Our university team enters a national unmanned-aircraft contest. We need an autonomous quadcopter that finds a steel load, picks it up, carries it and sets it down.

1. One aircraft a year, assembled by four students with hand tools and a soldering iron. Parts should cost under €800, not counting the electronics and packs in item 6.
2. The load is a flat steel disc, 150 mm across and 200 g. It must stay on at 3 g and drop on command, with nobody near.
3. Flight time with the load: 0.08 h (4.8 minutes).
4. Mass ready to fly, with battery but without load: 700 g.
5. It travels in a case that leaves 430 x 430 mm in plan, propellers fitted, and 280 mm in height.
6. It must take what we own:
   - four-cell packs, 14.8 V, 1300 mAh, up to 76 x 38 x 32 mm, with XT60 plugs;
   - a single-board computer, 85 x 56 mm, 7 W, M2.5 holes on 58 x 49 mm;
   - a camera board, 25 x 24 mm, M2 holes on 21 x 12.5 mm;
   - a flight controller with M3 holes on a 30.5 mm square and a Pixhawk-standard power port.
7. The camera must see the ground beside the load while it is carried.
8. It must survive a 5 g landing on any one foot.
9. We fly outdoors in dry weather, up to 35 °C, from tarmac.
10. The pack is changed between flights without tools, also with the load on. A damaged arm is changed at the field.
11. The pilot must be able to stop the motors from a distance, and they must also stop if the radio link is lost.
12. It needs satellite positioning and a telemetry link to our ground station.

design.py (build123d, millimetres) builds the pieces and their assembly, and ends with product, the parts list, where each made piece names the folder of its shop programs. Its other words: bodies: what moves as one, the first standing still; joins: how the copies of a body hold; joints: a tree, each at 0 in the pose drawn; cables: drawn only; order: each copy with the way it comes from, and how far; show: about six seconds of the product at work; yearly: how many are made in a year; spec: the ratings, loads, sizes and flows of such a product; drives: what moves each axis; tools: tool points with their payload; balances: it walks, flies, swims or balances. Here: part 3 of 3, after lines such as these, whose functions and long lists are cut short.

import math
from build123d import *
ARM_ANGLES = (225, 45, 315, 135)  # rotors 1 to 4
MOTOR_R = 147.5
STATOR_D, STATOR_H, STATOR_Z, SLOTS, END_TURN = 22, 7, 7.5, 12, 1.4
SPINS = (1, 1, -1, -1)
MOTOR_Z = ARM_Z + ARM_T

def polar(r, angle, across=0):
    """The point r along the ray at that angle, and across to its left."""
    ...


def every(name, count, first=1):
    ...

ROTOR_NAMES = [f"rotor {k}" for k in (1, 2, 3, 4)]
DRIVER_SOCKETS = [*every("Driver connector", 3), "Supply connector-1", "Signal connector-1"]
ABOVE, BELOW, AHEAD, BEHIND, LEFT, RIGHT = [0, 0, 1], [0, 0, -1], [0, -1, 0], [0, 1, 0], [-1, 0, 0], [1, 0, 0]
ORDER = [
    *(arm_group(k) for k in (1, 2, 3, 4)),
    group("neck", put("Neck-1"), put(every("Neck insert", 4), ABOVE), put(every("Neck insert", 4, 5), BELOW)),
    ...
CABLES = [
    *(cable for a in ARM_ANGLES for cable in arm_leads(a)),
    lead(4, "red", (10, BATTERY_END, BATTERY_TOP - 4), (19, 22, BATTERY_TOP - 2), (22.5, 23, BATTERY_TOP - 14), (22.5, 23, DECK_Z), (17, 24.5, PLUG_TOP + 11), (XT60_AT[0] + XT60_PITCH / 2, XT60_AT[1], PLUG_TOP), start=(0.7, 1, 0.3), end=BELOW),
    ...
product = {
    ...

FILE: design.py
    "joins": [
        *([f"Speed controller-{k}", f"Arm-{k}", "glue"] for k in (1, 2, 3, 4)),  # insulating double-sided tape
        *([f"Arm wrap-{k}", f"Arm-{k}", "glue"] for k in (1, 2, 3, 4)),  # stretched round the arm and fused to itself
        *([nut, "Lower plate-1", "press"] for nut in every("Press nut", 8)),
        *([insert, "Neck-1", "press"] for insert in every("Neck insert", 8)), ["Lock insert-1", "Foot frame-1", "press"],  # knurled, and melted in
        *([socket, "Power board-1", "solder"] for socket in ("Battery socket-1", "Flight connector-1", "Box connector-1")), *([socket, "Driver board-1", "solder"] for socket in DRIVER_SOCKETS),
        ["Battery plug-1", "Battery socket-1", "press"],  # held by its sprung contacts, and pulled by hand
        ["White face-1", "Housing-1", "glue"], ["Puck pad-1", "Housing-1", "glue"], ["Puck base-1", "Puck pad-1", "glue"],
        ["Grip pad-1", "Deck-1", "glue"], ["Battery strap-1", "Battery-1", "tie"], ["Battery strap-1", "Deck-1", "tie"],
        ["Arming switch-1", "Lower plate-1", "glue"], ["Receiver-1", "Housing-1", "glue"], ["Magnet regulator-1", "Top plate-1", "glue"],  # double-sided tape
        ["Yellow lamp-1", "Top plate-1", "glue"], ["Green lamp-1", "Top plate-1", "glue"],
        *([f"Hot mark-{k}", f"Leg-{k}", "glue"] for k in (1, 2, 3)),  # self-adhesive
    ],
    "joints": [{"name": name, "type": "hinge", "on": "frame", "moves": name, "at": [*polar(MOTOR_R, a), MOTOR_Z + STATOR_Z], "axis": [0, 0, spin]} for name, a, spin in zip(ROTOR_NAMES, ARM_ANGLES, SPINS)],
    # 1700 rpm/V is 0.0056 N m an ampere: 15 A for good, 36 A for seconds. A propeller lifts 2.4 N at 8,500 rpm, 9 N at 16,500, and 13 N at the 20,000 that a fresh pack reaches for an instant
    "drives": [{"joint": name, "by": [f"Stator core-{k}", f"Flux ring-{k}"], "rated": 0.08, "peak": 0.2, "speed": 120000} for k, name in enumerate(ROTOR_NAMES, 1)],
    "tools": [{"on": "Foot frame-1", "at": [0, 0, 0], "payload_kg": 0.2}],
    "balances": True,
    "cables": CABLES,
    "order": ORDER,
    "show": [{"light": True, "seconds": 0.5}, {"move": {name: 360 for name in ROTOR_NAMES}, "seconds": 1.5}, {"move": {name: 2880 for name in ROTOR_NAMES}, "seconds": 4, "steady": True}],
    "spec": {"grams": 700, "volts": 14.8, "size": [None, None, 245], "run_hours": 0.08,
             "loads": [{"on": "Motor base-1", "newtons": 13, "way": ABOVE},  # peak thrust
                       {"on": "Magnet cup-2", "newtons": 40, "way": ABOVE},  # a landing at 5 g on one foot
                       {"on": "Foot frame-1", "newtons": 6, "way": BELOW},  # the load at 3 g
                       {"on": "Lower plate-1", "newtons": 27, "way": BELOW},  # frame and tower in a landing at 5 g
                       *({"on": name, "newtons": 13, "way": ABOVE} for name in every("Motor base", 3, 2))]},
}
